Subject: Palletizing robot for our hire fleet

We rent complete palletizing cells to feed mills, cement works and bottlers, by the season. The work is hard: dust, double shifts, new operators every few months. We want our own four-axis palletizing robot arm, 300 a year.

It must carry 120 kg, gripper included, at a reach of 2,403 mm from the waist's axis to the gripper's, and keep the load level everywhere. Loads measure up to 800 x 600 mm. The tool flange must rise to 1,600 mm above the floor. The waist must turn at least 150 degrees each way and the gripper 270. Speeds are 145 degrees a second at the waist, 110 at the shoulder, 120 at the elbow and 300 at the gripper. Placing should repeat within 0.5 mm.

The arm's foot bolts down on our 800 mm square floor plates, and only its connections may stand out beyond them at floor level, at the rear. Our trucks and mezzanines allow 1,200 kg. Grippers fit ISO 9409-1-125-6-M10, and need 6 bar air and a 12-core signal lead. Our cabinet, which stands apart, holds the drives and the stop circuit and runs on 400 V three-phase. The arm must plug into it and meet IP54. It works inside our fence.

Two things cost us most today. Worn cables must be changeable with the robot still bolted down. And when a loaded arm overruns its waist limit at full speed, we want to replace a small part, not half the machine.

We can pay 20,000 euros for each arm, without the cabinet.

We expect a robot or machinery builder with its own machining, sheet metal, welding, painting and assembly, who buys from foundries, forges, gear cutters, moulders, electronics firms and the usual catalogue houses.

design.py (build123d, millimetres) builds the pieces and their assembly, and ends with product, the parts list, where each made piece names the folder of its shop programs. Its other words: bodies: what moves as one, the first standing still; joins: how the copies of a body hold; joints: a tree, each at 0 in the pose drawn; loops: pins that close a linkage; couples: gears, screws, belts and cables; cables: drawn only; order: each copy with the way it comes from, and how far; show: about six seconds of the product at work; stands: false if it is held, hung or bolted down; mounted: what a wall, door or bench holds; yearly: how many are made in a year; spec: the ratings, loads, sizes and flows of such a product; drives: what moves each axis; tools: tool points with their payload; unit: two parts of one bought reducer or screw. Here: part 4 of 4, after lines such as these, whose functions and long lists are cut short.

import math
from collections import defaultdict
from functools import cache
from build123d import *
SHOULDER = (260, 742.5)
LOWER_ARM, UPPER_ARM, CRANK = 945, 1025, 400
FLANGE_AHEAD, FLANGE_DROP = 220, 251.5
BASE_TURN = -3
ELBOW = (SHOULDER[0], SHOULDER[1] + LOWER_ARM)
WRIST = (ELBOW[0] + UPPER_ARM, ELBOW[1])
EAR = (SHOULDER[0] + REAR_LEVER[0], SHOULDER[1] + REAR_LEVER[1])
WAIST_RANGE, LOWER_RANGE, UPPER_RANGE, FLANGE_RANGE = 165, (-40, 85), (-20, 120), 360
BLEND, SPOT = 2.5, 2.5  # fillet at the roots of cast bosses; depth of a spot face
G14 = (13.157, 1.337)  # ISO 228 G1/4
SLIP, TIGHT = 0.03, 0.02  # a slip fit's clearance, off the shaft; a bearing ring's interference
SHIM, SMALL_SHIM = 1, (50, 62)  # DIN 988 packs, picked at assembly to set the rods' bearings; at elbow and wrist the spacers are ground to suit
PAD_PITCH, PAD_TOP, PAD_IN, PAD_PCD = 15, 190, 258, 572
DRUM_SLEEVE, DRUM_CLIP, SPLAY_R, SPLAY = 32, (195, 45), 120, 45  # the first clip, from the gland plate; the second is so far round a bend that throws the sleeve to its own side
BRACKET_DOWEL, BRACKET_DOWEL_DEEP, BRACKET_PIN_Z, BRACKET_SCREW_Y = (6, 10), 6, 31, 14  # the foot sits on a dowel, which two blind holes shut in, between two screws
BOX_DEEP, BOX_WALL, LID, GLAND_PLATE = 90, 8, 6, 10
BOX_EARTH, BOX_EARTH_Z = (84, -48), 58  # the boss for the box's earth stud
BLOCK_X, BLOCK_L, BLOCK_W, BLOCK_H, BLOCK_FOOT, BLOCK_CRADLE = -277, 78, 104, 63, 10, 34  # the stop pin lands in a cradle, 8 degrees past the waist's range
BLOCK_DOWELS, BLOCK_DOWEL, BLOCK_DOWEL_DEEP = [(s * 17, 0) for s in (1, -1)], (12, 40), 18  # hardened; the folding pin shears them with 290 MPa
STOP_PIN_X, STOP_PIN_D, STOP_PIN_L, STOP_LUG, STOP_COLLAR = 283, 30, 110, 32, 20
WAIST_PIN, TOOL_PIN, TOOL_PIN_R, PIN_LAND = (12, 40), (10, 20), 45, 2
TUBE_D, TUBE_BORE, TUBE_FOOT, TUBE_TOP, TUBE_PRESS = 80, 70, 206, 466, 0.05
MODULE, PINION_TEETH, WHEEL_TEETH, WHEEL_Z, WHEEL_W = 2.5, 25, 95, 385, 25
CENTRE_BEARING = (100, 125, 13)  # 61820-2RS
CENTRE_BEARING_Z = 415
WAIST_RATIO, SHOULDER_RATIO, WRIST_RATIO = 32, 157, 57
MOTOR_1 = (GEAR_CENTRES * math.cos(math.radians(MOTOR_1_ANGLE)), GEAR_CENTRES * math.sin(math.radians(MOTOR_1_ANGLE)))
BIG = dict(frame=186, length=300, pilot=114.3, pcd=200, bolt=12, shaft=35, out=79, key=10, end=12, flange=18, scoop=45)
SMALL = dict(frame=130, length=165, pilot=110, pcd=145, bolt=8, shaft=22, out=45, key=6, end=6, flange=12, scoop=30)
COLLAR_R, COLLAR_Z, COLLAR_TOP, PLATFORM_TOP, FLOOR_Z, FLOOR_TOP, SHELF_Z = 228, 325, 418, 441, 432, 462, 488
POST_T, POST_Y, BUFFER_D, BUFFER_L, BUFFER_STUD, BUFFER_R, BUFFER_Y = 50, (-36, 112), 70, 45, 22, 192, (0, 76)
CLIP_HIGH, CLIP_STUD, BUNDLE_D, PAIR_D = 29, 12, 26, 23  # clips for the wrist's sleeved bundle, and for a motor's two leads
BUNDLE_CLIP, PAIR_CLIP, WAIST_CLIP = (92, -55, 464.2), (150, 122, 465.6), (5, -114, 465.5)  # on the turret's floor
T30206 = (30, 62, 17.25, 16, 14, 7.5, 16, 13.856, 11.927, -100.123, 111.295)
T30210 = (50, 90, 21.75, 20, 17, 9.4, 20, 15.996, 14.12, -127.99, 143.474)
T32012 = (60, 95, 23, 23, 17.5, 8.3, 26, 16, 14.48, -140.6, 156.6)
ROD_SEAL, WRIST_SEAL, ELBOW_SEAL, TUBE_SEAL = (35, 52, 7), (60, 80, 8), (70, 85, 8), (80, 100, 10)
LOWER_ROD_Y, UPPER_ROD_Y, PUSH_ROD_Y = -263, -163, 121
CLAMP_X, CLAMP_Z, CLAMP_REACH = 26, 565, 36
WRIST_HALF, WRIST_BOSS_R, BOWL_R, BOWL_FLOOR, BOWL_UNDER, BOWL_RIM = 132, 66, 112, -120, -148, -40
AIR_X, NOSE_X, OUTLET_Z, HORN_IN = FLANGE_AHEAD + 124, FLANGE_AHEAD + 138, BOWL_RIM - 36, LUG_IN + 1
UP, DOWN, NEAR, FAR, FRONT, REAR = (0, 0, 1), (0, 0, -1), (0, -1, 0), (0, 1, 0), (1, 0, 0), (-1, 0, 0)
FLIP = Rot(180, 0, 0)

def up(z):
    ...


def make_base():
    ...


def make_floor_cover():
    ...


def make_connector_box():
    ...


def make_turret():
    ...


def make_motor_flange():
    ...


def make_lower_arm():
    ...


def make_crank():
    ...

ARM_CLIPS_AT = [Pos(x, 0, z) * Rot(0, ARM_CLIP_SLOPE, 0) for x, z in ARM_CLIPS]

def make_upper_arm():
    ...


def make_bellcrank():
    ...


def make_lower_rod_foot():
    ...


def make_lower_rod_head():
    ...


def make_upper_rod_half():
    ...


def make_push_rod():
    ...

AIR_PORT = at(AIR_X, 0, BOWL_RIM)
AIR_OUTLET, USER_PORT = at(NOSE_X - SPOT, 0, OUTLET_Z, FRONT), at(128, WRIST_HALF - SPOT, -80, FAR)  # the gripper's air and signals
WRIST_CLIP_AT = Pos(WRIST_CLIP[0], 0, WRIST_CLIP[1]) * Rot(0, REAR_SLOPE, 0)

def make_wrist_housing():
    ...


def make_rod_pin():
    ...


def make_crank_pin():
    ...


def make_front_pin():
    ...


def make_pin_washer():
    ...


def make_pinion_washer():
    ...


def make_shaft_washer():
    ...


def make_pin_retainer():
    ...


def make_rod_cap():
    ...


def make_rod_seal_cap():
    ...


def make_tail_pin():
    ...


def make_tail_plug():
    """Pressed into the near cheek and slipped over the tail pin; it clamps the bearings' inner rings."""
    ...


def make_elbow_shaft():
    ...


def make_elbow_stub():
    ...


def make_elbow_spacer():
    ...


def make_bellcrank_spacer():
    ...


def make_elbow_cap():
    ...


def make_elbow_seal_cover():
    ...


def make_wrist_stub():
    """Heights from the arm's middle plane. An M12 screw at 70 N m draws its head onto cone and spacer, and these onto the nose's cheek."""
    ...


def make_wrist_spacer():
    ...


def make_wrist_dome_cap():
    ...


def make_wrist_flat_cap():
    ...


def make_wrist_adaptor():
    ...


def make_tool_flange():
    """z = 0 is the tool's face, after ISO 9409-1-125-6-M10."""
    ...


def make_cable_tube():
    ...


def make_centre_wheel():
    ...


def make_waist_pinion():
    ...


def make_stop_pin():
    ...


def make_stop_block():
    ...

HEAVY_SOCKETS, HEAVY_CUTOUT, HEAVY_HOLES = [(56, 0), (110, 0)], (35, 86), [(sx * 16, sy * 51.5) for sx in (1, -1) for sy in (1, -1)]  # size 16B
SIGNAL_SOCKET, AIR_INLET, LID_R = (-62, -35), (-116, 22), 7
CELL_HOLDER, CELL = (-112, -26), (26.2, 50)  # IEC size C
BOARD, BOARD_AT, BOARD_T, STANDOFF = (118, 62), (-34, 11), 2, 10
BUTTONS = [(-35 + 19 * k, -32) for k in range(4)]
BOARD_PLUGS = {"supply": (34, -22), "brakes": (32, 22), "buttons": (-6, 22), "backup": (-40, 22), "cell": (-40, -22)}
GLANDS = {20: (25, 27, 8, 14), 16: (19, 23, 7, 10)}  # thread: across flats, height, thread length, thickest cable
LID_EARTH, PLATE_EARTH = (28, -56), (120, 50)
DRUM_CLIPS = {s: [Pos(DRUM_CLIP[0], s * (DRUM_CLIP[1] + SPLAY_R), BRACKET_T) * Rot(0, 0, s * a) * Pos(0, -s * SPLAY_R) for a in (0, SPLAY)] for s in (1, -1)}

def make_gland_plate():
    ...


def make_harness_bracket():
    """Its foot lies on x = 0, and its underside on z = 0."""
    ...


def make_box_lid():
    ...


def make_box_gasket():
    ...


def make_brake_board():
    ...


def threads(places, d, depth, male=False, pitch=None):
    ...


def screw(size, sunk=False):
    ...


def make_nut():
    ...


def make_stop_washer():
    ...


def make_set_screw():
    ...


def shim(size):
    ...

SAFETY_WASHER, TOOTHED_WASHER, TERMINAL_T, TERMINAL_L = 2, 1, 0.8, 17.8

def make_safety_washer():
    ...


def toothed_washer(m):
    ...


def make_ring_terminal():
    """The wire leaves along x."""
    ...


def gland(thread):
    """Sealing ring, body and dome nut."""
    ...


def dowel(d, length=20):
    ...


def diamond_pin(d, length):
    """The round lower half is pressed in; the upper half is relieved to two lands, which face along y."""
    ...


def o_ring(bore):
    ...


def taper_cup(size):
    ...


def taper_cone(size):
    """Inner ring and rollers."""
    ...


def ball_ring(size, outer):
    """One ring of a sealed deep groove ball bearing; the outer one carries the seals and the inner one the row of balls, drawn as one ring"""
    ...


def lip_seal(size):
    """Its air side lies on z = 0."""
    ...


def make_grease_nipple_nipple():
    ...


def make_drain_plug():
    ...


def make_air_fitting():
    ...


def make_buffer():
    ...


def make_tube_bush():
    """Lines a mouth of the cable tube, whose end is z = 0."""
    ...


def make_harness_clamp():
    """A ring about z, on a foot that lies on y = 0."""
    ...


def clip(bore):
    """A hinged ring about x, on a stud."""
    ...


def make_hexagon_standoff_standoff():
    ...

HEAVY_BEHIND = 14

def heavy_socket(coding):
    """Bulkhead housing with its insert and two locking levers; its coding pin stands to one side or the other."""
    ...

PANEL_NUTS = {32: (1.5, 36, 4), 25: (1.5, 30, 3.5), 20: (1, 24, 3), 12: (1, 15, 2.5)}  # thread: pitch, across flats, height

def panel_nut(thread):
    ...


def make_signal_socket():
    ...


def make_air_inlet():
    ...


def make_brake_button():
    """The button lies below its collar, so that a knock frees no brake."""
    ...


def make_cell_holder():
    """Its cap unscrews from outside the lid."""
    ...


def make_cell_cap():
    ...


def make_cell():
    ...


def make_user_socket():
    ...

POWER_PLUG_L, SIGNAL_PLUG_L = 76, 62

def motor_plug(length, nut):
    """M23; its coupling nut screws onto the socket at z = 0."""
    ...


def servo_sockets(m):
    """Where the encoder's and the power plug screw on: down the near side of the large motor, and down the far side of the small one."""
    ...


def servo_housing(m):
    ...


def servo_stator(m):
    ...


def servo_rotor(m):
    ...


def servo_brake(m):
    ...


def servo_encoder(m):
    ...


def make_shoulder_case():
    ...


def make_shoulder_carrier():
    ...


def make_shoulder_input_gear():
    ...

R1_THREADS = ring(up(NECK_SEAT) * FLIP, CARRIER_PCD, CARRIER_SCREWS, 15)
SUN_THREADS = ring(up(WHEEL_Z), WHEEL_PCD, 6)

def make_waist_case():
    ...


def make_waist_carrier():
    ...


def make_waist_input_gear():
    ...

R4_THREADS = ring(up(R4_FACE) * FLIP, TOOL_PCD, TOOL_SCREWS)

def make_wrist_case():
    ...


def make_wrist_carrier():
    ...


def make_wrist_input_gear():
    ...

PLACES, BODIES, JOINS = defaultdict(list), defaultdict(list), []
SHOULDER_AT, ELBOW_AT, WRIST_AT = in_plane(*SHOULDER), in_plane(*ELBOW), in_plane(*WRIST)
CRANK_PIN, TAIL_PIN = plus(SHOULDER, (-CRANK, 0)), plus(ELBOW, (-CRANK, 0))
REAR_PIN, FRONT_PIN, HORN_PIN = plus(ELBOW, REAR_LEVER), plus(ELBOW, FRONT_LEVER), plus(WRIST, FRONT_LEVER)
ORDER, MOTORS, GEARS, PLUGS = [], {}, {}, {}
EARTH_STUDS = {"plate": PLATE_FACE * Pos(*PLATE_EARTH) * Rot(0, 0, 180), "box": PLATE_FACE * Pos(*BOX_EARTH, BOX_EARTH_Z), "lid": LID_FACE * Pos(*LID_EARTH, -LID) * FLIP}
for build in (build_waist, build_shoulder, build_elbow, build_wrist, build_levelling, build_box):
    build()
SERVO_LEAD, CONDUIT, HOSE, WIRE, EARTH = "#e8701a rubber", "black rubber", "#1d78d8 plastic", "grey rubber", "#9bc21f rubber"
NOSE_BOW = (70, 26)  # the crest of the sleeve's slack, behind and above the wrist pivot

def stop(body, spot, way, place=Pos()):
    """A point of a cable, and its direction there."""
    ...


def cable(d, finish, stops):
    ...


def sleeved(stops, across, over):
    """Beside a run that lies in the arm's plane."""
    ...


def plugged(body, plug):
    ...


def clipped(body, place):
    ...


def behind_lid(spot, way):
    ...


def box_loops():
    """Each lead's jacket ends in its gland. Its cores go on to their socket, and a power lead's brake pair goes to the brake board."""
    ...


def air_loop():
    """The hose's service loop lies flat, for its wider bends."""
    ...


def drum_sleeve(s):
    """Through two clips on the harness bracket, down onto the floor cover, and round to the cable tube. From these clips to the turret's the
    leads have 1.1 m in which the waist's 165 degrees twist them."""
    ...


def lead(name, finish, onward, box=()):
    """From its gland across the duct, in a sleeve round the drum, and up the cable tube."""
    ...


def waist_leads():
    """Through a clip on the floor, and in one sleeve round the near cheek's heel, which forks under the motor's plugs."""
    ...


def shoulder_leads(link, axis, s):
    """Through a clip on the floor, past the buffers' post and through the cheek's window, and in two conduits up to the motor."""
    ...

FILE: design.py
def wrist_leads():
    """The sleeve crosses axis 2 on the axis itself, so that it only bends there, by 62.5 degrees each way. Its loop under the upper arm's
    hump is 40 longer than the arms take at 155 degrees. From the arm's last clip it hangs free through the forked nose, in a slack bow across
    the wrist pivot, to the clip in the wrist, which takes its pull and its bending off the plugs."""
    middle = SHOULDER_AT * Rot(0, sum(LOWER_RANGE) / 2, 0)
    lower, upper = (lambda spot, way: stop("lower arm", spot, way, SHOULDER_AT)), (lambda spot, way: stop("upper arm", spot, way, ELBOW_AT))
    wrist = lambda spot, way: stop("wrist", spot, way, WRIST_AT)
    run = [*clipped("turret", Pos(*BUNDLE_CLIP)), *(stop("turret", (0, BUNDLE_CLIP[1], z), UP, middle) for z in (-214, -100)),
           lower((22, -50, 110), (0, 0.1, 1)), lower((17, -14, 430), (0, 0.1, 1)), *(lower((CLAMP_X, -3, CLAMP_Z + z), UP) for z in (-16, 16)), lower((12, 0, 700), (0.1, 0, 1)),
           lower((61, 0, LOWER_ARM - 33), (0.4, 0, 1)), upper((111, 0, 160), (0.65, 0, 1)), upper((234, 0, 162), (0.7, 0, -1)), upper((325, 0, 88), (1, 0, -0.18)),
           *(place for clip_at in ARM_CLIPS_AT for place in clipped("upper arm", ELBOW_AT * clip_at)), upper((UPPER_ARM - NOSE_BOW[0], 0, NOSE_BOW[1]), FRONT),
           *clipped("wrist", WRIST_AT * WRIST_CLIP_AT)]
    encoder, power = PLUGS["flange"]
    y = (WRIST_AT.inverse() * power).position.Y
    motor = [wrist((142, 43, -91), (0.2, 1, 0.1)), wrist((201, y, -92), FRONT), plugged("wrist", power)]
    counter = [wrist((137, 44, -74), (-0.2, 0.85, 0.4)), wrist((172, y, -74), FRONT), plugged("wrist", encoder)]
    nose = [wrist((137, -49, -85), (0, -1, 0.75)), wrist((153, -78, -50), (0.45, -0.4, 1)), wrist((280, -76, 54), (1, 0.2, 0.2)), wrist((347, -28, 38), (0.25, 0.7, -0.8)),
            stop("wrist", (0, 0, 24), DOWN, WRIST_AT * AIR_PORT)]
    side_wall = [wrist((116, 36, -100), (0, 1, 0.4)), stop("wrist", (0, 0, -12), UP, WRIST_AT * USER_PORT)]
    arch = lambda x, y, z: stop("turret", (x, y, z), (0.57, -0.82, 0))
    return [lead("power 4", SERVO_LEAD, [arch(28, -23, 505), *sleeved(run, 6.2, 0), *motor]),
            lead("encoder 4", SERVO_LEAD, [arch(45, -32, 510), *sleeved(run, 0, 7.6), *counter]),
            lead("air", HOSE, [arch(16, -24, 509), *sleeved(run, -6.4, 0), *nose], air_loop()),
            lead("gripper", WIRE, [arch(38, -36, 493), *sleeved(run, 0, -7.6), *side_wall]), cable(BUNDLE_D, CONDUIT, run)]


def board_pin(plug, shift=0):
    """The top of a plug on the board, from the lid's face."""
    x, y = BOARD_PLUGS[plug]
    return (BOARD_AT[0] + x + shift, BOARD_AT[1] - y, -LID - STANDOFF - BOARD_T - 7)


def board_wires():
    def wire(d, start, end, sag):
        span = Vector(end) - Vector(start)
        return cable(d, WIRE, [behind_lid(start, DOWN), behind_lid(Vector(start) + span / 2 + Vector(DOWN) * min(sag, span.length / 2), span), behind_lid(end, UP)])
    return [wire(5, board_pin("supply"), (HEAVY_SOCKETS[0][0] - 11, 30, -HEAVY_BEHIND), 23), wire(3, board_pin("backup"), (SIGNAL_SOCKET[0] - 10, SIGNAL_SOCKET[1], -22), 11),
            wire(3, board_pin("cell"), (*CELL_HOLDER, -CELL[1] - 2), 30), *(wire(3, board_pin("buttons", 5 * k - 7.5), (*spot, -20), 14) for k, spot in enumerate(BUTTONS))]


def earth_wires():
    """From the heavy duty sockets' earth contacts to the studs on the gland plate, the box and the lid; the first two make service loops."""
    plate, box, lid = (stop("base", (TERMINAL_L, 0, TOOTHED_WASHER + 2), FRONT, stud) for stud in EARTH_STUDS.values())
    (first, _), (second, _) = HEAVY_SOCKETS
    a, b = PLATE_EARTH[1], BOX_EARTH[1]
    runs = [(plate, ((45, a, -94), REAR), ((20, a, -67), UP), ((45, a, -40), FRONT), ((85, a - 4, -40), (1, -0.2, 0)), ((second, 39, -HEAVY_BEHIND), UP)),
            (box, ((124, b, -58), DOWN), ((102, b, -80), REAR), ((70, b, -80), REAR), ((50, b, -60), UP), ((first, -39, -HEAVY_BEHIND), UP)),
            (lid, ((first + 1, LID_EARTH[1], -20), DOWN), ((first - 6, -47.5, -32), (-0.8, 1, 0)), ((first - 14, -38, -HEAVY_BEHIND), UP))]
    return [cable(3.5, EARTH, [stud, *(behind_lid(*place) for place in places)]) for stud, *places in runs]


def cables():
    tail = cable(15, CONDUIT, [behind_lid((*SIGNAL_SOCKET, z), UP) for z in (10 + SIGNAL_PLUG_L, 112)])  # the start of the encoders' cable to the cabinet
    return [*waist_leads(), *shoulder_leads("lower arm", 2, -1), *shoulder_leads("crank", 3, 1), *wrist_leads(), *(cable(DRUM_SLEEVE, CONDUIT, drum_sleeve(s)) for s in DRUM_CLIPS),
            *box_loops(), *board_wires(), *earth_wires(), tail]


def placed(piece, shape):
    return [place * shape for place in PLACES[piece]]


if __name__ == "__main__":
    assembly = Compound(children=[
        *placed("Base", make_base()),  # Base
        *placed("Cable tube", make_cable_tube()),  # Cable tube
        *placed("Tube bush", make_tube_bush()),  # Tube bush
        *placed("Diamond pin 12x40", diamond_pin(*WAIST_PIN)),  # Diamond pin 12x40
        *placed("Drain plug", make_drain_plug()),  # Drain plug
        *placed("Turret", make_turret()),  # Turret
        *placed("Lip seal 80x100x10", lip_seal(TUBE_SEAL)),  # Lip seal 80x100x10
        *placed("Centre bearing outer ring", ball_ring(CENTRE_BEARING, True)),  # Centre bearing outer ring
        *placed("Centre bearing inner ring", ball_ring(CENTRE_BEARING, False)),  # Centre bearing inner ring
        *placed("Waist reducer case", make_waist_case()),  # Waist reducer case
        *placed("Waist reducer carrier", make_waist_carrier()),  # Waist reducer carrier
        *placed("Waist reducer centre gear", make_waist_input_gear()),  # Waist reducer centre gear
        *placed("Centre wheel", make_centre_wheel()),  # Centre wheel
        *placed("O-ring 386x3", o_ring(386)),  # O-ring 386x3
        *placed("O-ring 200x3", o_ring(200)),  # O-ring 200x3
        *placed("Stop pin", make_stop_pin()),  # Stop pin
        *placed("Clip 26", clip(BUNDLE_D)),  # Clip 26
        *placed("Clip 23", clip(PAIR_D)),  # Clip 23
        *placed("Grease nipple", make_grease_nipple_nipple()),  # Grease nipple
        *placed("Buffer", make_buffer()),  # Buffer
        *placed("Hardened dowel", dowel(*BLOCK_DOWEL)),  # Hardened dowel
        *placed("Stop block", make_stop_block()),  # Stop block
        *placed("Clip 32", clip(DRUM_SLEEVE)),  # Clip 32
        *placed("Floor cover", make_floor_cover()),  # Floor cover
        *placed("Large servo housing", servo_housing(BIG)),  # Large servo housing
        *placed("Large servo stator", servo_stator(BIG)),  # Large servo stator
        *placed("Large servo brake", servo_brake(BIG)),  # Large servo brake
        *placed("Large servo encoder", servo_encoder(BIG)),  # Large servo encoder
        *placed("Large servo rotor", servo_rotor(BIG)),  # Large servo rotor
        *placed("O-ring 120x3", o_ring(120)),  # O-ring 120x3
        *placed("Waist pinion", make_waist_pinion()),  # Waist pinion
        *placed("Pinion washer", make_pinion_washer()),  # Pinion washer
        *placed("Motor plug", motor_plug(POWER_PLUG_L, 28)),  # Motor plug
        *placed("Encoder plug", motor_plug(SIGNAL_PLUG_L, 26)),  # Encoder plug
        *placed("Lower arm", make_lower_arm()),  # Lower arm
        *placed("Harness clamp", make_harness_clamp()),  # Harness clamp
        *placed("Crank", make_crank()),  # Crank
        *placed("Crank pin", make_crank_pin()),  # Crank pin
        *placed("Shoulder reducer case", make_shoulder_case()),  # Shoulder reducer case
        *placed("Shoulder reducer carrier", make_shoulder_carrier()),  # Shoulder reducer carrier
        *placed("Shoulder reducer input gear", make_shoulder_input_gear()),  # Shoulder reducer input gear
        *placed("Safety washer M16", make_safety_washer()),  # Safety washer M16
        *placed("O-ring 220x3", o_ring(220)),  # O-ring 220x3
        *placed("O-ring 270x3", o_ring(270)),  # O-ring 270x3
        *placed("Motor flange", make_motor_flange()),  # Motor flange
        *placed("Rod pin", make_rod_pin()),  # Rod pin
        *placed("Push rod", make_push_rod()),  # Push rod
        *placed("Lip seal 35x52x7", lip_seal(ROD_SEAL)),  # Lip seal 35x52x7
        *placed("Cup 30206", taper_cup(T30206)),  # Cup 30206
        *placed("Cone 30206", taper_cone(T30206)),  # Cone 30206
        *placed("Shim 50x62", shim(SMALL_SHIM)),  # Shim 50x62
        *placed("Rod seal cap", make_rod_seal_cap()),  # Rod seal cap
        *placed("Pin washer", make_pin_washer()),  # Pin washer
        *placed("Rod cap", make_rod_cap()),  # Rod cap
        *placed("Upper arm", make_upper_arm()),  # Upper arm
        *placed("Lip seal 70x85x8", lip_seal(ELBOW_SEAL)),  # Lip seal 70x85x8
        *placed("Elbow spacer", make_elbow_spacer()),  # Elbow spacer
        *placed("Cup 32012", taper_cup(T32012)),  # Cup 32012
        *placed("Cone 32012", taper_cone(T32012)),  # Cone 32012
        *placed("Elbow shaft", make_elbow_shaft()),  # Elbow shaft
        *placed("Elbow stub", make_elbow_stub()),  # Elbow stub
        *placed("Elbow cap", make_elbow_cap()),  # Elbow cap
        *placed("Elbow seal cover", make_elbow_seal_cover()),  # Elbow seal cover
        *placed("Tail pin", make_tail_pin()),  # Tail pin
        *placed("Tail plug", make_tail_plug()),  # Tail plug
        *placed("Wrist housing", make_wrist_housing()),  # Wrist housing
        *placed("Lip seal 60x80x8", lip_seal(WRIST_SEAL)),  # Lip seal 60x80x8
        *placed("Wrist adaptor", make_wrist_adaptor()),  # Wrist adaptor
        *placed("O-ring 162x3", o_ring(162)),  # O-ring 162x3
        *placed("Wrist reducer case", make_wrist_case()),  # Wrist reducer case
        *placed("Wrist reducer carrier", make_wrist_carrier()),  # Wrist reducer carrier
        *placed("Wrist reducer input gear", make_wrist_input_gear()),  # Wrist reducer input gear
        *placed("Diamond pin 10x20", diamond_pin(*TOOL_PIN)),  # Diamond pin 10x20
        *placed("Tool flange", make_tool_flange()),  # Tool flange
        *placed("Wrist servo housing", servo_housing(SMALL)),  # Wrist servo housing
        *placed("Wrist servo stator", servo_stator(SMALL)),  # Wrist servo stator
        *placed("Wrist servo brake", servo_brake(SMALL)),  # Wrist servo brake
        *placed("Wrist servo encoder", servo_encoder(SMALL)),  # Wrist servo encoder
        *placed("Wrist servo rotor", servo_rotor(SMALL)),  # Wrist servo rotor
        *placed("O-ring 114x3", o_ring(114)),  # O-ring 114x3
        *placed("Air fitting", make_air_fitting()),  # Air fitting
        *placed("Gripper socket", make_user_socket()),  # Gripper socket
        *placed("Wrist spacer", make_wrist_spacer()),  # Wrist spacer
        *placed("Cup 30210", taper_cup(T30210)),  # Cup 30210
        *placed("Cone 30210", taper_cone(T30210)),  # Cone 30210
        *placed("Wrist stub", make_wrist_stub()),  # Wrist stub
        *placed("Wrist dome cap", make_wrist_dome_cap()),  # Wrist dome cap
        *placed("Wrist flat cap", make_wrist_flat_cap()),  # Wrist flat cap
        *placed("Front pin", make_front_pin()),  # Front pin
        *placed("Shaft washer", make_shaft_washer()),  # Shaft washer
        *placed("Upper rod half", make_upper_rod_half()),  # Upper rod half
        *placed("Dowel 8x20", dowel(8)),  # Dowel 8x20
        *placed("Nut M6", make_nut()),  # Nut M6
        *placed("Bellcrank", make_bellcrank()),  # Bellcrank
        *placed("Bellcrank spacer", make_bellcrank_spacer()),  # Bellcrank spacer
        *placed("Pin retainer", make_pin_retainer()),  # Pin retainer
        *placed("Lower rod foot", make_lower_rod_foot()),  # Lower rod foot
        *placed("Lower rod head", make_lower_rod_head()),  # Lower rod head
        *placed("Gland plate", make_gland_plate()),  # Gland plate
        *placed("Dowel 6x10", dowel(*BRACKET_DOWEL)),  # Dowel 6x10
        *placed("Harness bracket", make_harness_bracket()),  # Harness bracket
        *placed("Cable gland M20", gland(20)),  # Cable gland M20
        *placed("Cable gland M16", gland(16)),  # Cable gland M16
        *placed("Toothed washer M5", toothed_washer(5)),  # Toothed washer M5
        *placed("Toothed washer M8", toothed_washer(8)),  # Toothed washer M8
        *placed("Ring terminal", make_ring_terminal()),  # Ring terminal
        *placed("Box gasket", make_box_gasket()),  # Box gasket
        *placed("Washer M8", make_stop_washer()),  # Washer M8
        *placed("Connector box", make_connector_box()),  # Connector box
        *placed("Box lid", make_box_lid()),  # Box lid
        *placed("Heavy duty socket", heavy_socket(1)),  # Heavy duty socket
        *placed("Second heavy duty socket", heavy_socket(-1)),  # Second heavy duty socket
        *placed("Signal socket", make_signal_socket()),  # Signal socket
        *placed("Signal plug", motor_plug(SIGNAL_PLUG_L, 26)),  # Signal plug
        *placed("Panel nut M25", panel_nut(25)),  # Panel nut M25
        *placed("Air inlet", make_air_inlet()),  # Air inlet
        *placed("Panel nut M20", panel_nut(20)),  # Panel nut M20
        *placed("Cell holder", make_cell_holder()),  # Cell holder
        *placed("Panel nut M32", panel_nut(32)),  # Panel nut M32
        *placed("Encoder cell", make_cell()),  # Encoder cell
        *placed("Cell cap", make_cell_cap()),  # Cell cap
        *placed("Brake release button", make_brake_button()),  # Brake release button
        *placed("Panel nut M12", panel_nut(12)),  # Panel nut M12
        *placed("Standoff", make_hexagon_standoff_standoff()),  # Standoff
        *placed("Brake board", make_brake_board()),  # Brake board
        *placed("Screw M8x25", screw("M8x25")),  # Screw M8x25
        *placed("Screw M10x70", screw("M10x70")),  # Screw M10x70
        *placed("Set screw M5x16", make_set_screw()),  # Set screw M5x16
        *placed("Screw M16x70", screw("M16x70")),  # Screw M16x70
        *placed("Screw M12x25", screw("M12x25")),  # Screw M12x25
        *placed("Sunk screw M12x60", screw("M12x60", True)),  # Sunk screw M12x60
        *placed("Screw M12x40", screw("M12x40")),  # Screw M12x40
        *placed("Screw M6x20", screw("M6x20")),  # Screw M6x20
        *placed("Screw M16x90", screw("M16x90")),  # Screw M16x90
        *placed("Screw M12x60", screw("M12x60")),  # Screw M12x60
        *placed("Sunk screw M5x16", screw("M5x16", True)),  # Sunk screw M5x16
        *placed("Sunk screw M10x100", screw("M10x100", True)),  # Sunk screw M10x100
        *placed("Screw M20x160", screw("M20x160")),  # Screw M20x160
        *placed("Sunk screw M5x20", screw("M5x20", True)),  # Sunk screw M5x20
        *placed("Screw M8x30", screw("M8x30")),  # Screw M8x30
        *placed("Screw M8x40", screw("M8x40")),  # Screw M8x40
        *placed("Screw M12x50", screw("M12x50")),  # Screw M12x50
        *placed("Screw M12x90", screw("M12x90")),  # Screw M12x90
        *placed("Screw M6x16", screw("M6x16")),  # Screw M6x16
        *placed("Screw M6x35", screw("M6x35")),  # Screw M6x35
        *placed("Sunk screw M12x35", screw("M12x35", True)),  # Sunk screw M12x35
        *placed("Screw M6x50", screw("M6x50")),  # Screw M6x50
        *placed("Sunk screw M10x25", screw("M10x25", True)),  # Sunk screw M10x25
        *placed("Sunk screw M12x30", screw("M12x30", True)),  # Sunk screw M12x30
        *placed("Screw M5x8", screw("M5x8")),  # Screw M5x8
        *placed("Sunk screw M8x25", screw("M8x25", True)),  # Sunk screw M8x25
        *placed("Screw M4x10", screw("M4x10")),  # Screw M4x10
        *placed("Screw M3x10", screw("M3x10")),  # Screw M3x10
        *placed("Screw M3x6", screw("M3x6")),  # Screw M3x6
    ])

ORANGE, BLACK, GREY, STEEL = "#e0811f paint", "#1c1b1a paint", "#55565a paint", "ground steel"
IRON, CAST_AL, SHAFTING, GEAR_STEEL, C45, AL = "ductile iron", "aluminium A356", "alloy steel 42CrMo4", "case-hardening steel 16MnCr5", "steel C45", "aluminium 6061-T6"
# The iron is EN-GJS-500-7, the A356 is aged to T6 before it is machined, and the 42CrMo4 is bought quenched and tempered
MADE = {
    "Base": (IRON, BLACK), "Turret": (IRON, ORANGE), "Motor flange": (IRON, ORANGE), "Lower arm": (IRON, ORANGE), "Crank": (IRON, ORANGE), "Push rod": (IRON, ORANGE),
    "Bellcrank": (IRON, ORANGE), "Lower rod foot": (IRON, ORANGE), "Lower rod head": (IRON, ORANGE), "Upper rod half": (IRON, ORANGE),
    "Upper arm": (CAST_AL, ORANGE), "Wrist housing": (CAST_AL, ORANGE), "Connector box": (CAST_AL, BLACK), "Wrist adaptor": (AL, ORANGE),
    "Tool flange": (C45, "blackened steel"), "Cable tube": (C45, "steel"), "Stop pin": (SHAFTING, "blackened steel"), "Stop block": (C45, BLACK),
    "Centre wheel": (GEAR_STEEL, "steel"), "Waist pinion": (GEAR_STEEL, "steel"),
    **{name: (SHAFTING, "steel") for name in ("Rod pin", "Crank pin", "Front pin", "Elbow shaft", "Elbow stub", "Elbow spacer", "Bellcrank spacer", "Wrist stub", "Wrist spacer")},
    "Tail pin": (SHAFTING, GREY), "Tail plug": (SHAFTING, GREY), "Pin retainer": (C45, "blackened steel"),
    **{name: (C45, "blackened steel") for name in ("Pin washer", "Pinion washer", "Shaft washer")},
    "Rod cap": (AL, "#434346 paint"), "Rod seal cap": (AL, "#434346 paint"), "Elbow cap": (AL, "#74767a paint"), "Elbow seal cover": (AL, ORANGE),
    "Wrist dome cap": (AL, "#434346 paint"), "Wrist flat cap": (AL, "#434346 paint"),
    "Box lid": ("mild steel S235", BLACK), "Gland plate": ("mild steel S235", BLACK), "Floor cover": ("mild steel S235", BLACK), "Brake board": ("FR4", "green plastic"),
    "Box gasket": ("foam", "black rubber"), "Harness bracket": ("mild steel S235", BLACK),
}
pieces = {name: {"folder": name.lower().replace(" ", "_"), "material": material, "finish": finish} for name, (material, finish) in MADE.items()}


def bought(name, sold_as, finish, grams=None, material="steel", screwed=None):
    pieces[name] = {"bought": sold_as, "material": material, "finish": finish, **({"grams": grams} if grams else {}), **({"threads": screwed} if screwed else {})}


for size, m, sold_as, grams in (("Large", BIG, "AC servo motor 5.5 kW, 400 V 17 A, 26 N m at 2000 rpm, 3200 rpm at most, with 24 V 45 N m brake, thermal protector, absolute encoder and shaft seal", (9000, 12500, 7000, 4000, 300)),
                                ("Wrist", SMALL, "AC servo motor 1.5 kW, 400 V 5 A, 7.2 N m at 2000 rpm, 3000 rpm at most, with 24 V 14 N m brake, thermal protector, absolute encoder and shaft seal", (2300, 3200, 1900, 1100, 200))):
    bought(f"{size} servo housing", sold_as, "#2b2a2e paint", grams[0], "aluminium", threads([s * up(10) for s in servo_sockets(m)], 23, 12, True, 1))
    bought(f"{size} servo stator", sold_as, "copper", grams[1], "copper and electrical steel")
    bought(f"{size} servo rotor", sold_as, STEEL, grams[2], screwed=threads([up(-m["out"]) * FLIP], m["end"], 30))
    bought(f"{size} servo brake", sold_as, "zinc steel", grams[3])
    bought(f"{size} servo encoder", sold_as, "black plastic", grams[4], "aluminium")

for name, sold_as, parts in (
        ("Waist", f"hollow cycloidal reducer, {WAIST_RATIO} to 1, 3100 N m (7800 peak), with main bearings and seal",
         {"case": (ORANGE, 28000, None), "carrier": (STEEL, 50000, threads(R1_THREADS, 16, 36)), "centre gear": (STEEL, 2800, threads(SUN_THREADS, 8, 17))}),
        ("Shoulder", f"cycloidal reducer, {SHOULDER_RATIO} to 1, 3400 N m (7800 peak), with main bearings and seal", {"case": (STEEL, 15000, None), "carrier": (STEEL, 28000, None), "input gear": (STEEL, 800, None)}),
        ("Wrist", f"cycloidal reducer, {WRIST_RATIO} to 1, 410 N m (1000 peak), with main bearings and seal",
         {"case": (ORANGE, 3400, None), "carrier": (STEEL, 6000, threads(R4_THREADS, 12, 24)), "input gear": (STEEL, 300, None)})):
    for part, (finish, grams, screwed) in parts.items():
        bought(f"{name} reducer {part}", sold_as, finish, grams, screwed=screwed)
for number, size, grams in ((30206, T30206, (76, 154)), (30210, T30210, (178, 362)), (32012, T32012, (190, 400))):
    for part, weight in zip(("Cup", "Cone"), grams):
        bought(f"{part} {number}", "taper roller bearing %d, %g x %g x %g" % (number, *size[:3]), STEEL, weight, "bearing steel 100Cr6")
for part in ("outer", "inner"):
    bought(f"Centre bearing {part} ring", "deep groove ball bearing 61820-2RS, %d x %d x %d" % CENTRE_BEARING, STEEL, 155, "bearing steel 100Cr6")
for size, grams in ((ROD_SEAL, 18), (WRIST_SEAL, 38), (ELBOW_SEAL, 34), (TUBE_SEAL, 62)):
    bought("Lip seal %dx%dx%d" % size, "rotary shaft seal %d x %d x %d, type A, nbr" % size, "black rubber", grams, "rubber")
bought("Hardened dowel", "hardened dowel pin %d m6 x %d, steel, ISO 8734" % BLOCK_DOWEL, STEEL, 35, "bearing steel 100Cr6")
for size, grams in ((WAIST_PIN, 28), (TOOL_PIN, 10)):
    bought("Diamond pin %dx%d" % size, "diamond locating pin %d m6 x %d, hardened steel" % size + f", head {size[0] - SLIP} with two {PIN_LAND} mm lands", STEEL, grams, "bearing steel 100Cr6")
bought("Grease nipple", "grease nipple M10x1, DIN 71412 A, straight", "zinc steel", 6.1, "zinc steel", screwed=threads([Pos()], 10, 5.5, True, 1))
bought("Drain plug", "taper screw plug DIN906 M10x1, steel, hexagon socket 5", "blackened steel", 3.9, screwed=threads([Pos()], 10, 8, True, 1))
bought("Air fitting", "push-in pneumatic fitting G1/4, 10 mm tube, straight, 10 bar", "nickel", 29, "brass", threads([Pos()], G14[0], 7, True, G14[1]))
bought("Air inlet", "bulkhead push-in union M20x1, 10 mm tube, 10 bar", "nickel", 45, "brass", threads([Pos()], 20, 22, True, 1))
bought("Buffer", f"polyurethane buffer {BUFFER_D} x {BUFFER_L} M10, 92 Shore A, one stud {BUFFER_STUD} mm", "black rubber", 290, "polyurethane on steel", threads([Pos()], 10, BUFFER_STUD, True))
bought("Tube bush", f"push-in cable bush for a {TUBE_BORE} mm hole, {TUBE_BORE - 5} mm bore", "black plastic", 11, "PA6")
bought("Harness clamp", f"hinged cable clamp {BUNDLE_D} mm, M6 foot", "black plastic", 40, "PA6")
for d in (DRUM_SLEEVE, BUNDLE_D, PAIR_D):
    bought(f"Clip {d}", f"hinged cable clamp {d} mm, M8 stud", "black plastic", d, "PA6", threads([Pos()], 8, CLIP_STUD, True))
for d, thinnest, grams in ((20, 9, 13), (16, 4.5, 6.4)):
    bought(f"Cable gland M{d}", f"cable gland M{d} x 1.5 for a tapped wall, no locknut, cable {thinnest} to {GLANDS[d][3]} mm, nylon, IP68", "black plastic", grams, "PA6", threads([Pos()], d, GLANDS[d][2], True, 1.5))
bought("Shim %dx%d" % SMALL_SHIM, "shim ring %d x %d x %d, steel, DIN 988" % (*SMALL_SHIM, SHIM), "steel", 8)
bought("Safety washer M16", "serrated safety washer VS 16, 17 x 24 x 2, hardened spring steel, for class 12.9 screws", "blackened steel", 3.5, "spring steel")
for m, grams in ((5, 0.3), (8, 0.8)):
    bought(f"Toothed washer M{m}", f"serrated lock washer DIN 6798 A, M{m}", "zinc steel", grams)
bought("Ring terminal", "crimp ring terminal M5, blue, 1.5-2.5 mm2", "tin", 0.9, "copper, tinned")
bought("Standoff", "hexagon standoff M3 x 10, female-female, 5.5 across flats, brass", "brass", 1.76, "brass", threads([FLIP, up(STANDOFF)], 3, STANDOFF / 2))
for name, coding, modules in (("Heavy duty socket", "A", "six 70 A and six 16 A contacts"), ("Second heavy duty socket", "B", "four 70 A, six 16 A and twelve 10 A contacts")):
    bought(name, f"heavy duty connector size 16B, bulkhead housing with two levers and gasket, coding {coding}, 690 V, modular insert with {modules}", "zinc steel", 330, "aluminium")
bought("Signal socket", "circular connector M23, 19 pins, panel, M25x1.5", "nickel", 60, "brass", threads([Pos()], 25, 22, True, 1.5) + threads([up(20)], 23, 12, True, 1))
for name, sold_as, grams in (("Motor plug", "power cable plug M23, 4 + 4 contacts, power keying, 630 V 30 A continuous", 140), ("Encoder plug", "signal cable plug M23, 12 pins, signal keying, 160 V 7 A", 100),
                             ("Signal plug", "signal cable plug M23, 19 pins, signal keying, 160 V 7 A", 100)):
    bought(name, sold_as, "nickel", grams, "brass", threads([up(10)], 23, 10, False, 1))
bought("Gripper socket", "panel socket M12, 12 pins, A-coded, M16x1.5 with O-ring, 30 V 1.5 A", "nickel", 22, "brass", threads([Pos()], 16, 12, True, 1.5))
HOLDER = "panel battery holder for one C cell, M32x1.5, with screw cap, IP65"
bought("Cell holder", HOLDER, "black plastic", 30, "PA6", threads([Pos()], 32, 16, True, 1.5) + threads([up(12)], 32, 8, True, 1.5))
bought("Cell cap", HOLDER, "black plastic", 9, "PA6", threads([up(12)], 32, 8, False, 1.5))
bought("Encoder cell", "primary cell ER26500, size C, lithium thionyl chloride, 3.6 V 8.5 Ah, not rechargeable", "steel", 52)
bought("Brake release button", "panel push button 12 mm, momentary, with guard collar, IP65, 36 V 2 A", "stainless steel", 12, "stainless steel", threads([Pos()], 12, 20, True, 1))
for d, (pitch, flats, high) in PANEL_NUTS.items():
    bought(f"Panel nut M{d}", f"hex lock nut M{d}x{pitch}, {flats} across flats, {high} high", "nickel", round(0.0085 * high * (0.87 * flats ** 2 - math.pi / 4 * d ** 2), 1), "brass", threads([up(high)], d, high, False, pitch))
# Screws are class 12.9 (countersunk ones 10.9), set in thread locker. The rods' splices have full nuts of class 12, at 15 N m: 14 kN a screw, where 5.1 keep the flanges shut at 2 g
# Caps, floor cover and connector box are bedded in flange sealant, taper threads in thread sealant: these films are left out
PAINTED = ("Screw M12x60", "Screw M10x70", "Screw M8x30", "Screw M8x40", "Screw M6x50", "Nut M6")  # painted over with the robot
for name in PLACES:
    for start, standard in (("Screw ", "ISO4762 "), ("Sunk screw ", "ISO10642 "), ("Set screw ", "ISO4026 "), ("Nut ", "ISO4032 "), ("Washer ", "ISO7089 "), ("Dowel ", "ISO2338 "), ("O-ring ", "ORING ")):
        if name.startswith(start):
            pieces[name] = {"bought": name.replace(start, standard)}
            if start[0] in "SN":
                pieces[name]["finish"] = ORANGE if name in PAINTED else "blackened steel"


def hinge(name, on, moves, spot, axis=FAR, y=0, **more):
    return {"name": name, "type": "hinge", "on": on, "moves": moves, "at": [spot[0], y, spot[1]], "axis": list(axis), **more}


def loop(a, b, spot, y):
    return {"between": [a, b], "at": [spot[0], y, spot[1]], "axis": list(FAR)}


TOOL_POINT = (WRIST[0] + FLANGE_AHEAD, WRIST[1] - FLANGE_DROP)
product = {
    "name": "Four-axis palletizing robot, 120 kg, 2403 mm",
    "yearly": 300,
    "pieces": pieces,
    "bodies": dict(BODIES),
    "joins": JOINS,  # dowels (m6 in H7), lip seals and the tube's bushes carry their own oversize, and are drawn to their nominal sizes
    "joints": [
        hinge("waist", "base", "turret", (0, COLLAR_Z - 30), UP, range=[BASE_TURN - WAIST_RANGE, BASE_TURN + WAIST_RANGE]),
        # The controller keeps the angle between the two arms from 25 to 155 degrees, just short of their pads. So axis 3 reaches 120 with axis 2 at 55
        # or more, and -20 with it at 45 or less; "after" can name only one setting of the other arm
        hinge("lower arm", "turret", "lower arm", SHOULDER, y=-150, range=list(LOWER_RANGE), after={"upper arm": 22.5}),
        hinge("upper arm", "turret", "crank", SHOULDER, y=150, range=list(UPPER_RANGE), after={"lower arm": 50}),
        hinge("elbow", "lower arm", "upper arm", ELBOW),
        hinge("crank pin", "crank", "push rod", CRANK_PIN, y=PUSH_ROD_Y),
        hinge("ear pin", "turret", "lower rod", EAR, y=LOWER_ROD_Y),
        hinge("bellcrank pivot", "lower arm", "bellcrank", ELBOW, y=-190),
        hinge("front pin", "bellcrank", "upper rod", FRONT_PIN, y=UPPER_ROD_Y),
        hinge("wrist pivot", "upper arm", "wrist", WRIST),
        hinge("flange", "wrist", "flange", (TOOL_POINT[0], WRIST[1] - 183), UP, range=[-FLANGE_RANGE, FLANGE_RANGE]),
        hinge("centre gear", "turret", "centre gear", (0, CENTRE_BEARING_Z), UP),
        hinge("waist rotor", "turret", "waist rotor", (MOTOR_1[0], SHELF_Z + 100), UP, MOTOR_1[1]),
        hinge("lower arm rotor", "turret", "lower arm rotor", SHOULDER, y=-400),
        hinge("crank rotor", "turret", "crank rotor", SHOULDER, y=400),
        hinge("flange rotor", "wrist", "flange rotor", (TOOL_POINT[0], WRIST[1] - 30), UP),
    ],
    "loops": [loop("push rod", "upper arm", TAIL_PIN, PUSH_ROD_Y), loop("lower rod", "bellcrank", REAR_PIN, LOWER_ROD_Y), loop("upper rod", "wrist", HORN_PIN, UPPER_ROD_Y)],
    "couples": [
        {"follows": "centre gear", "drive": "waist", "ratio": -WAIST_RATIO, "between": GEARS["waist"], "unit": True},
        {"follows": "waist rotor", "drive": "centre gear", "ratio": -WHEEL_TEETH / PINION_TEETH, "between": ["Waist pinion-1", "Centre wheel-1"]},
        {"follows": "lower arm rotor", "drive": "lower arm", "ratio": SHOULDER_RATIO, "between": GEARS["lower arm"], "unit": True},
        {"follows": "crank rotor", "drive": "upper arm", "ratio": SHOULDER_RATIO, "between": GEARS["crank"], "unit": True},
        {"follows": "flange rotor", "drive": "flange", "ratio": WRIST_RATIO, "between": GEARS["flange"], "unit": True},
    ],
    # Motor torque x ratio x 0.8; the peaks are the motors' 2.7-fold overload, or the reducer's limit. The push rod takes the upper arm's moment to
    # axis 3, so that with 120 kg axis 2 holds 2870 N m at most and axis 3 1740. Above 2000 rpm the motors give less torque than these
    "drives": [
        {"joint": "waist", "by": MOTORS["waist"], "rated": 2500, "peak": 6800, "speed": 145, "brake": True},
        {"joint": "lower arm", "by": MOTORS["lower arm"], "rated": 3260, "peak": 7800, "speed": 110, "brake": True},
        {"joint": "upper arm", "by": MOTORS["crank"], "rated": 3260, "peak": 7800, "speed": 120, "brake": True},
        {"joint": "flange", "by": MOTORS["flange"], "rated": 325, "peak": 880, "speed": 300, "brake": True},
    ],
    "tools": [{"on": "Tool flange-1", "at": [TOOL_POINT[0], 0, TOOL_POINT[1]], "payload_kg": 120}],
    # Rails, all from the cabinet, which holds the four drives and the two-channel stop circuit that cuts their torque and drops the brakes:
    #   400 V three-phase from drives 1 to 3, 17 A: 70 A contacts in the two heavy duty sockets (axes 1 and 2, 3 and 4), one 4 x 4 + 2 x 1 mm2 lead a motor, to its
    #     power plug. The drives give the 45 A peak for 3 s at most and hold the r.m.s. current to 17 A, which is what warms the 30 A plugs and the leads
    #   400 V three-phase from drive 4, 5 A (14 A peak): 16 A contacts in the second socket, a 4 x 1.5 + 2 x 1 mm2 lead
    #   earth: a core of each power lead to its motor, and so to turret and wrist; studs on lid, box and gland plate; toothed washers under the plate's screws into the base
    #   24 V 4 A for the brakes: the first socket's six 16 A contacts (24 V, 0 V, four brake outputs) to the board's plug J1; the pair of each power lead leaves it
    #     at its gland, and has its own two of J3's eight pins. A 33 V suppressor across each coil lets it close at once; a button on the lid frees each brake by hand
    #   5 V 0.6 A for the encoders, with their data and the windings' thermistors: signal socket, one lead a motor, to its encoder plug
    #   3.6 V 0.1 mA that keeps their count: a C cell behind a screw cap on the lid (nine years without mains), and a capacitor on the board while it is changed
    #   24 V 1.5 A, valve outputs and sensor inputs for the gripper: second heavy duty socket, a 12 x 0.25 mm2 lead, socket on the wrist's far side
    #   air, 6 bar: inlet on the lid, a 10 mm hose, fitting on the wrist's nose, outlet for the gripper
    "cables": cables(),
    "order": ORDER,
    "show": [
        {"move": {"lower arm": 42, "upper arm": 62}, "seconds": 1.2},
        {"move": {"lower arm": 5, "upper arm": 10}, "seconds": 1},
        {"move": {"waist": 100, "flange": 180, "lower arm": 25, "upper arm": 10}, "seconds": 1.2},
        {"move": {"lower arm": 66, "upper arm": 52}, "seconds": 1},
        {"move": {"lower arm": -10, "upper arm": 5}, "seconds": 1},
        {"move": {"waist": 0, "flange": 0, "lower arm": 0, "upper arm": 0}, "seconds": 1},
    ],
    "stands": False,  # it is bolted down inside a fence, whose gate is in the stop circuit; the links have no guards
    "mounted": ["Base-1"],
    "spec": {
        "grams": 1000000,
        "volts": 400, "ip": 54, "mates": [["Tool flange-1", "PCD 125"]],
        "loads": [{"on": "Tool flange-1", "newtons": 2400, "way": list(DOWN), "at": [TOOL_POINT[0], 0, TOOL_POINT[1]]},  # the payload at 2 g
                  {"on": "Stop pin-1", "newtons": 24000, "way": list(FAR), "at": [STOP_PIN_X, 0, PAD_TOP + BLOCK_H]}],  # the waist's peak torque
        "flows": [{"of": "air", "bar": 6, "in": [WRIST[0] + AIR_X, 0, WRIST[1] + BOWL_RIM + 2], "out": [WRIST[0] + NOSE_X - SPOT - 2, 0, WRIST[1] + OUTLET_Z], "bore": 7}],
    },
}
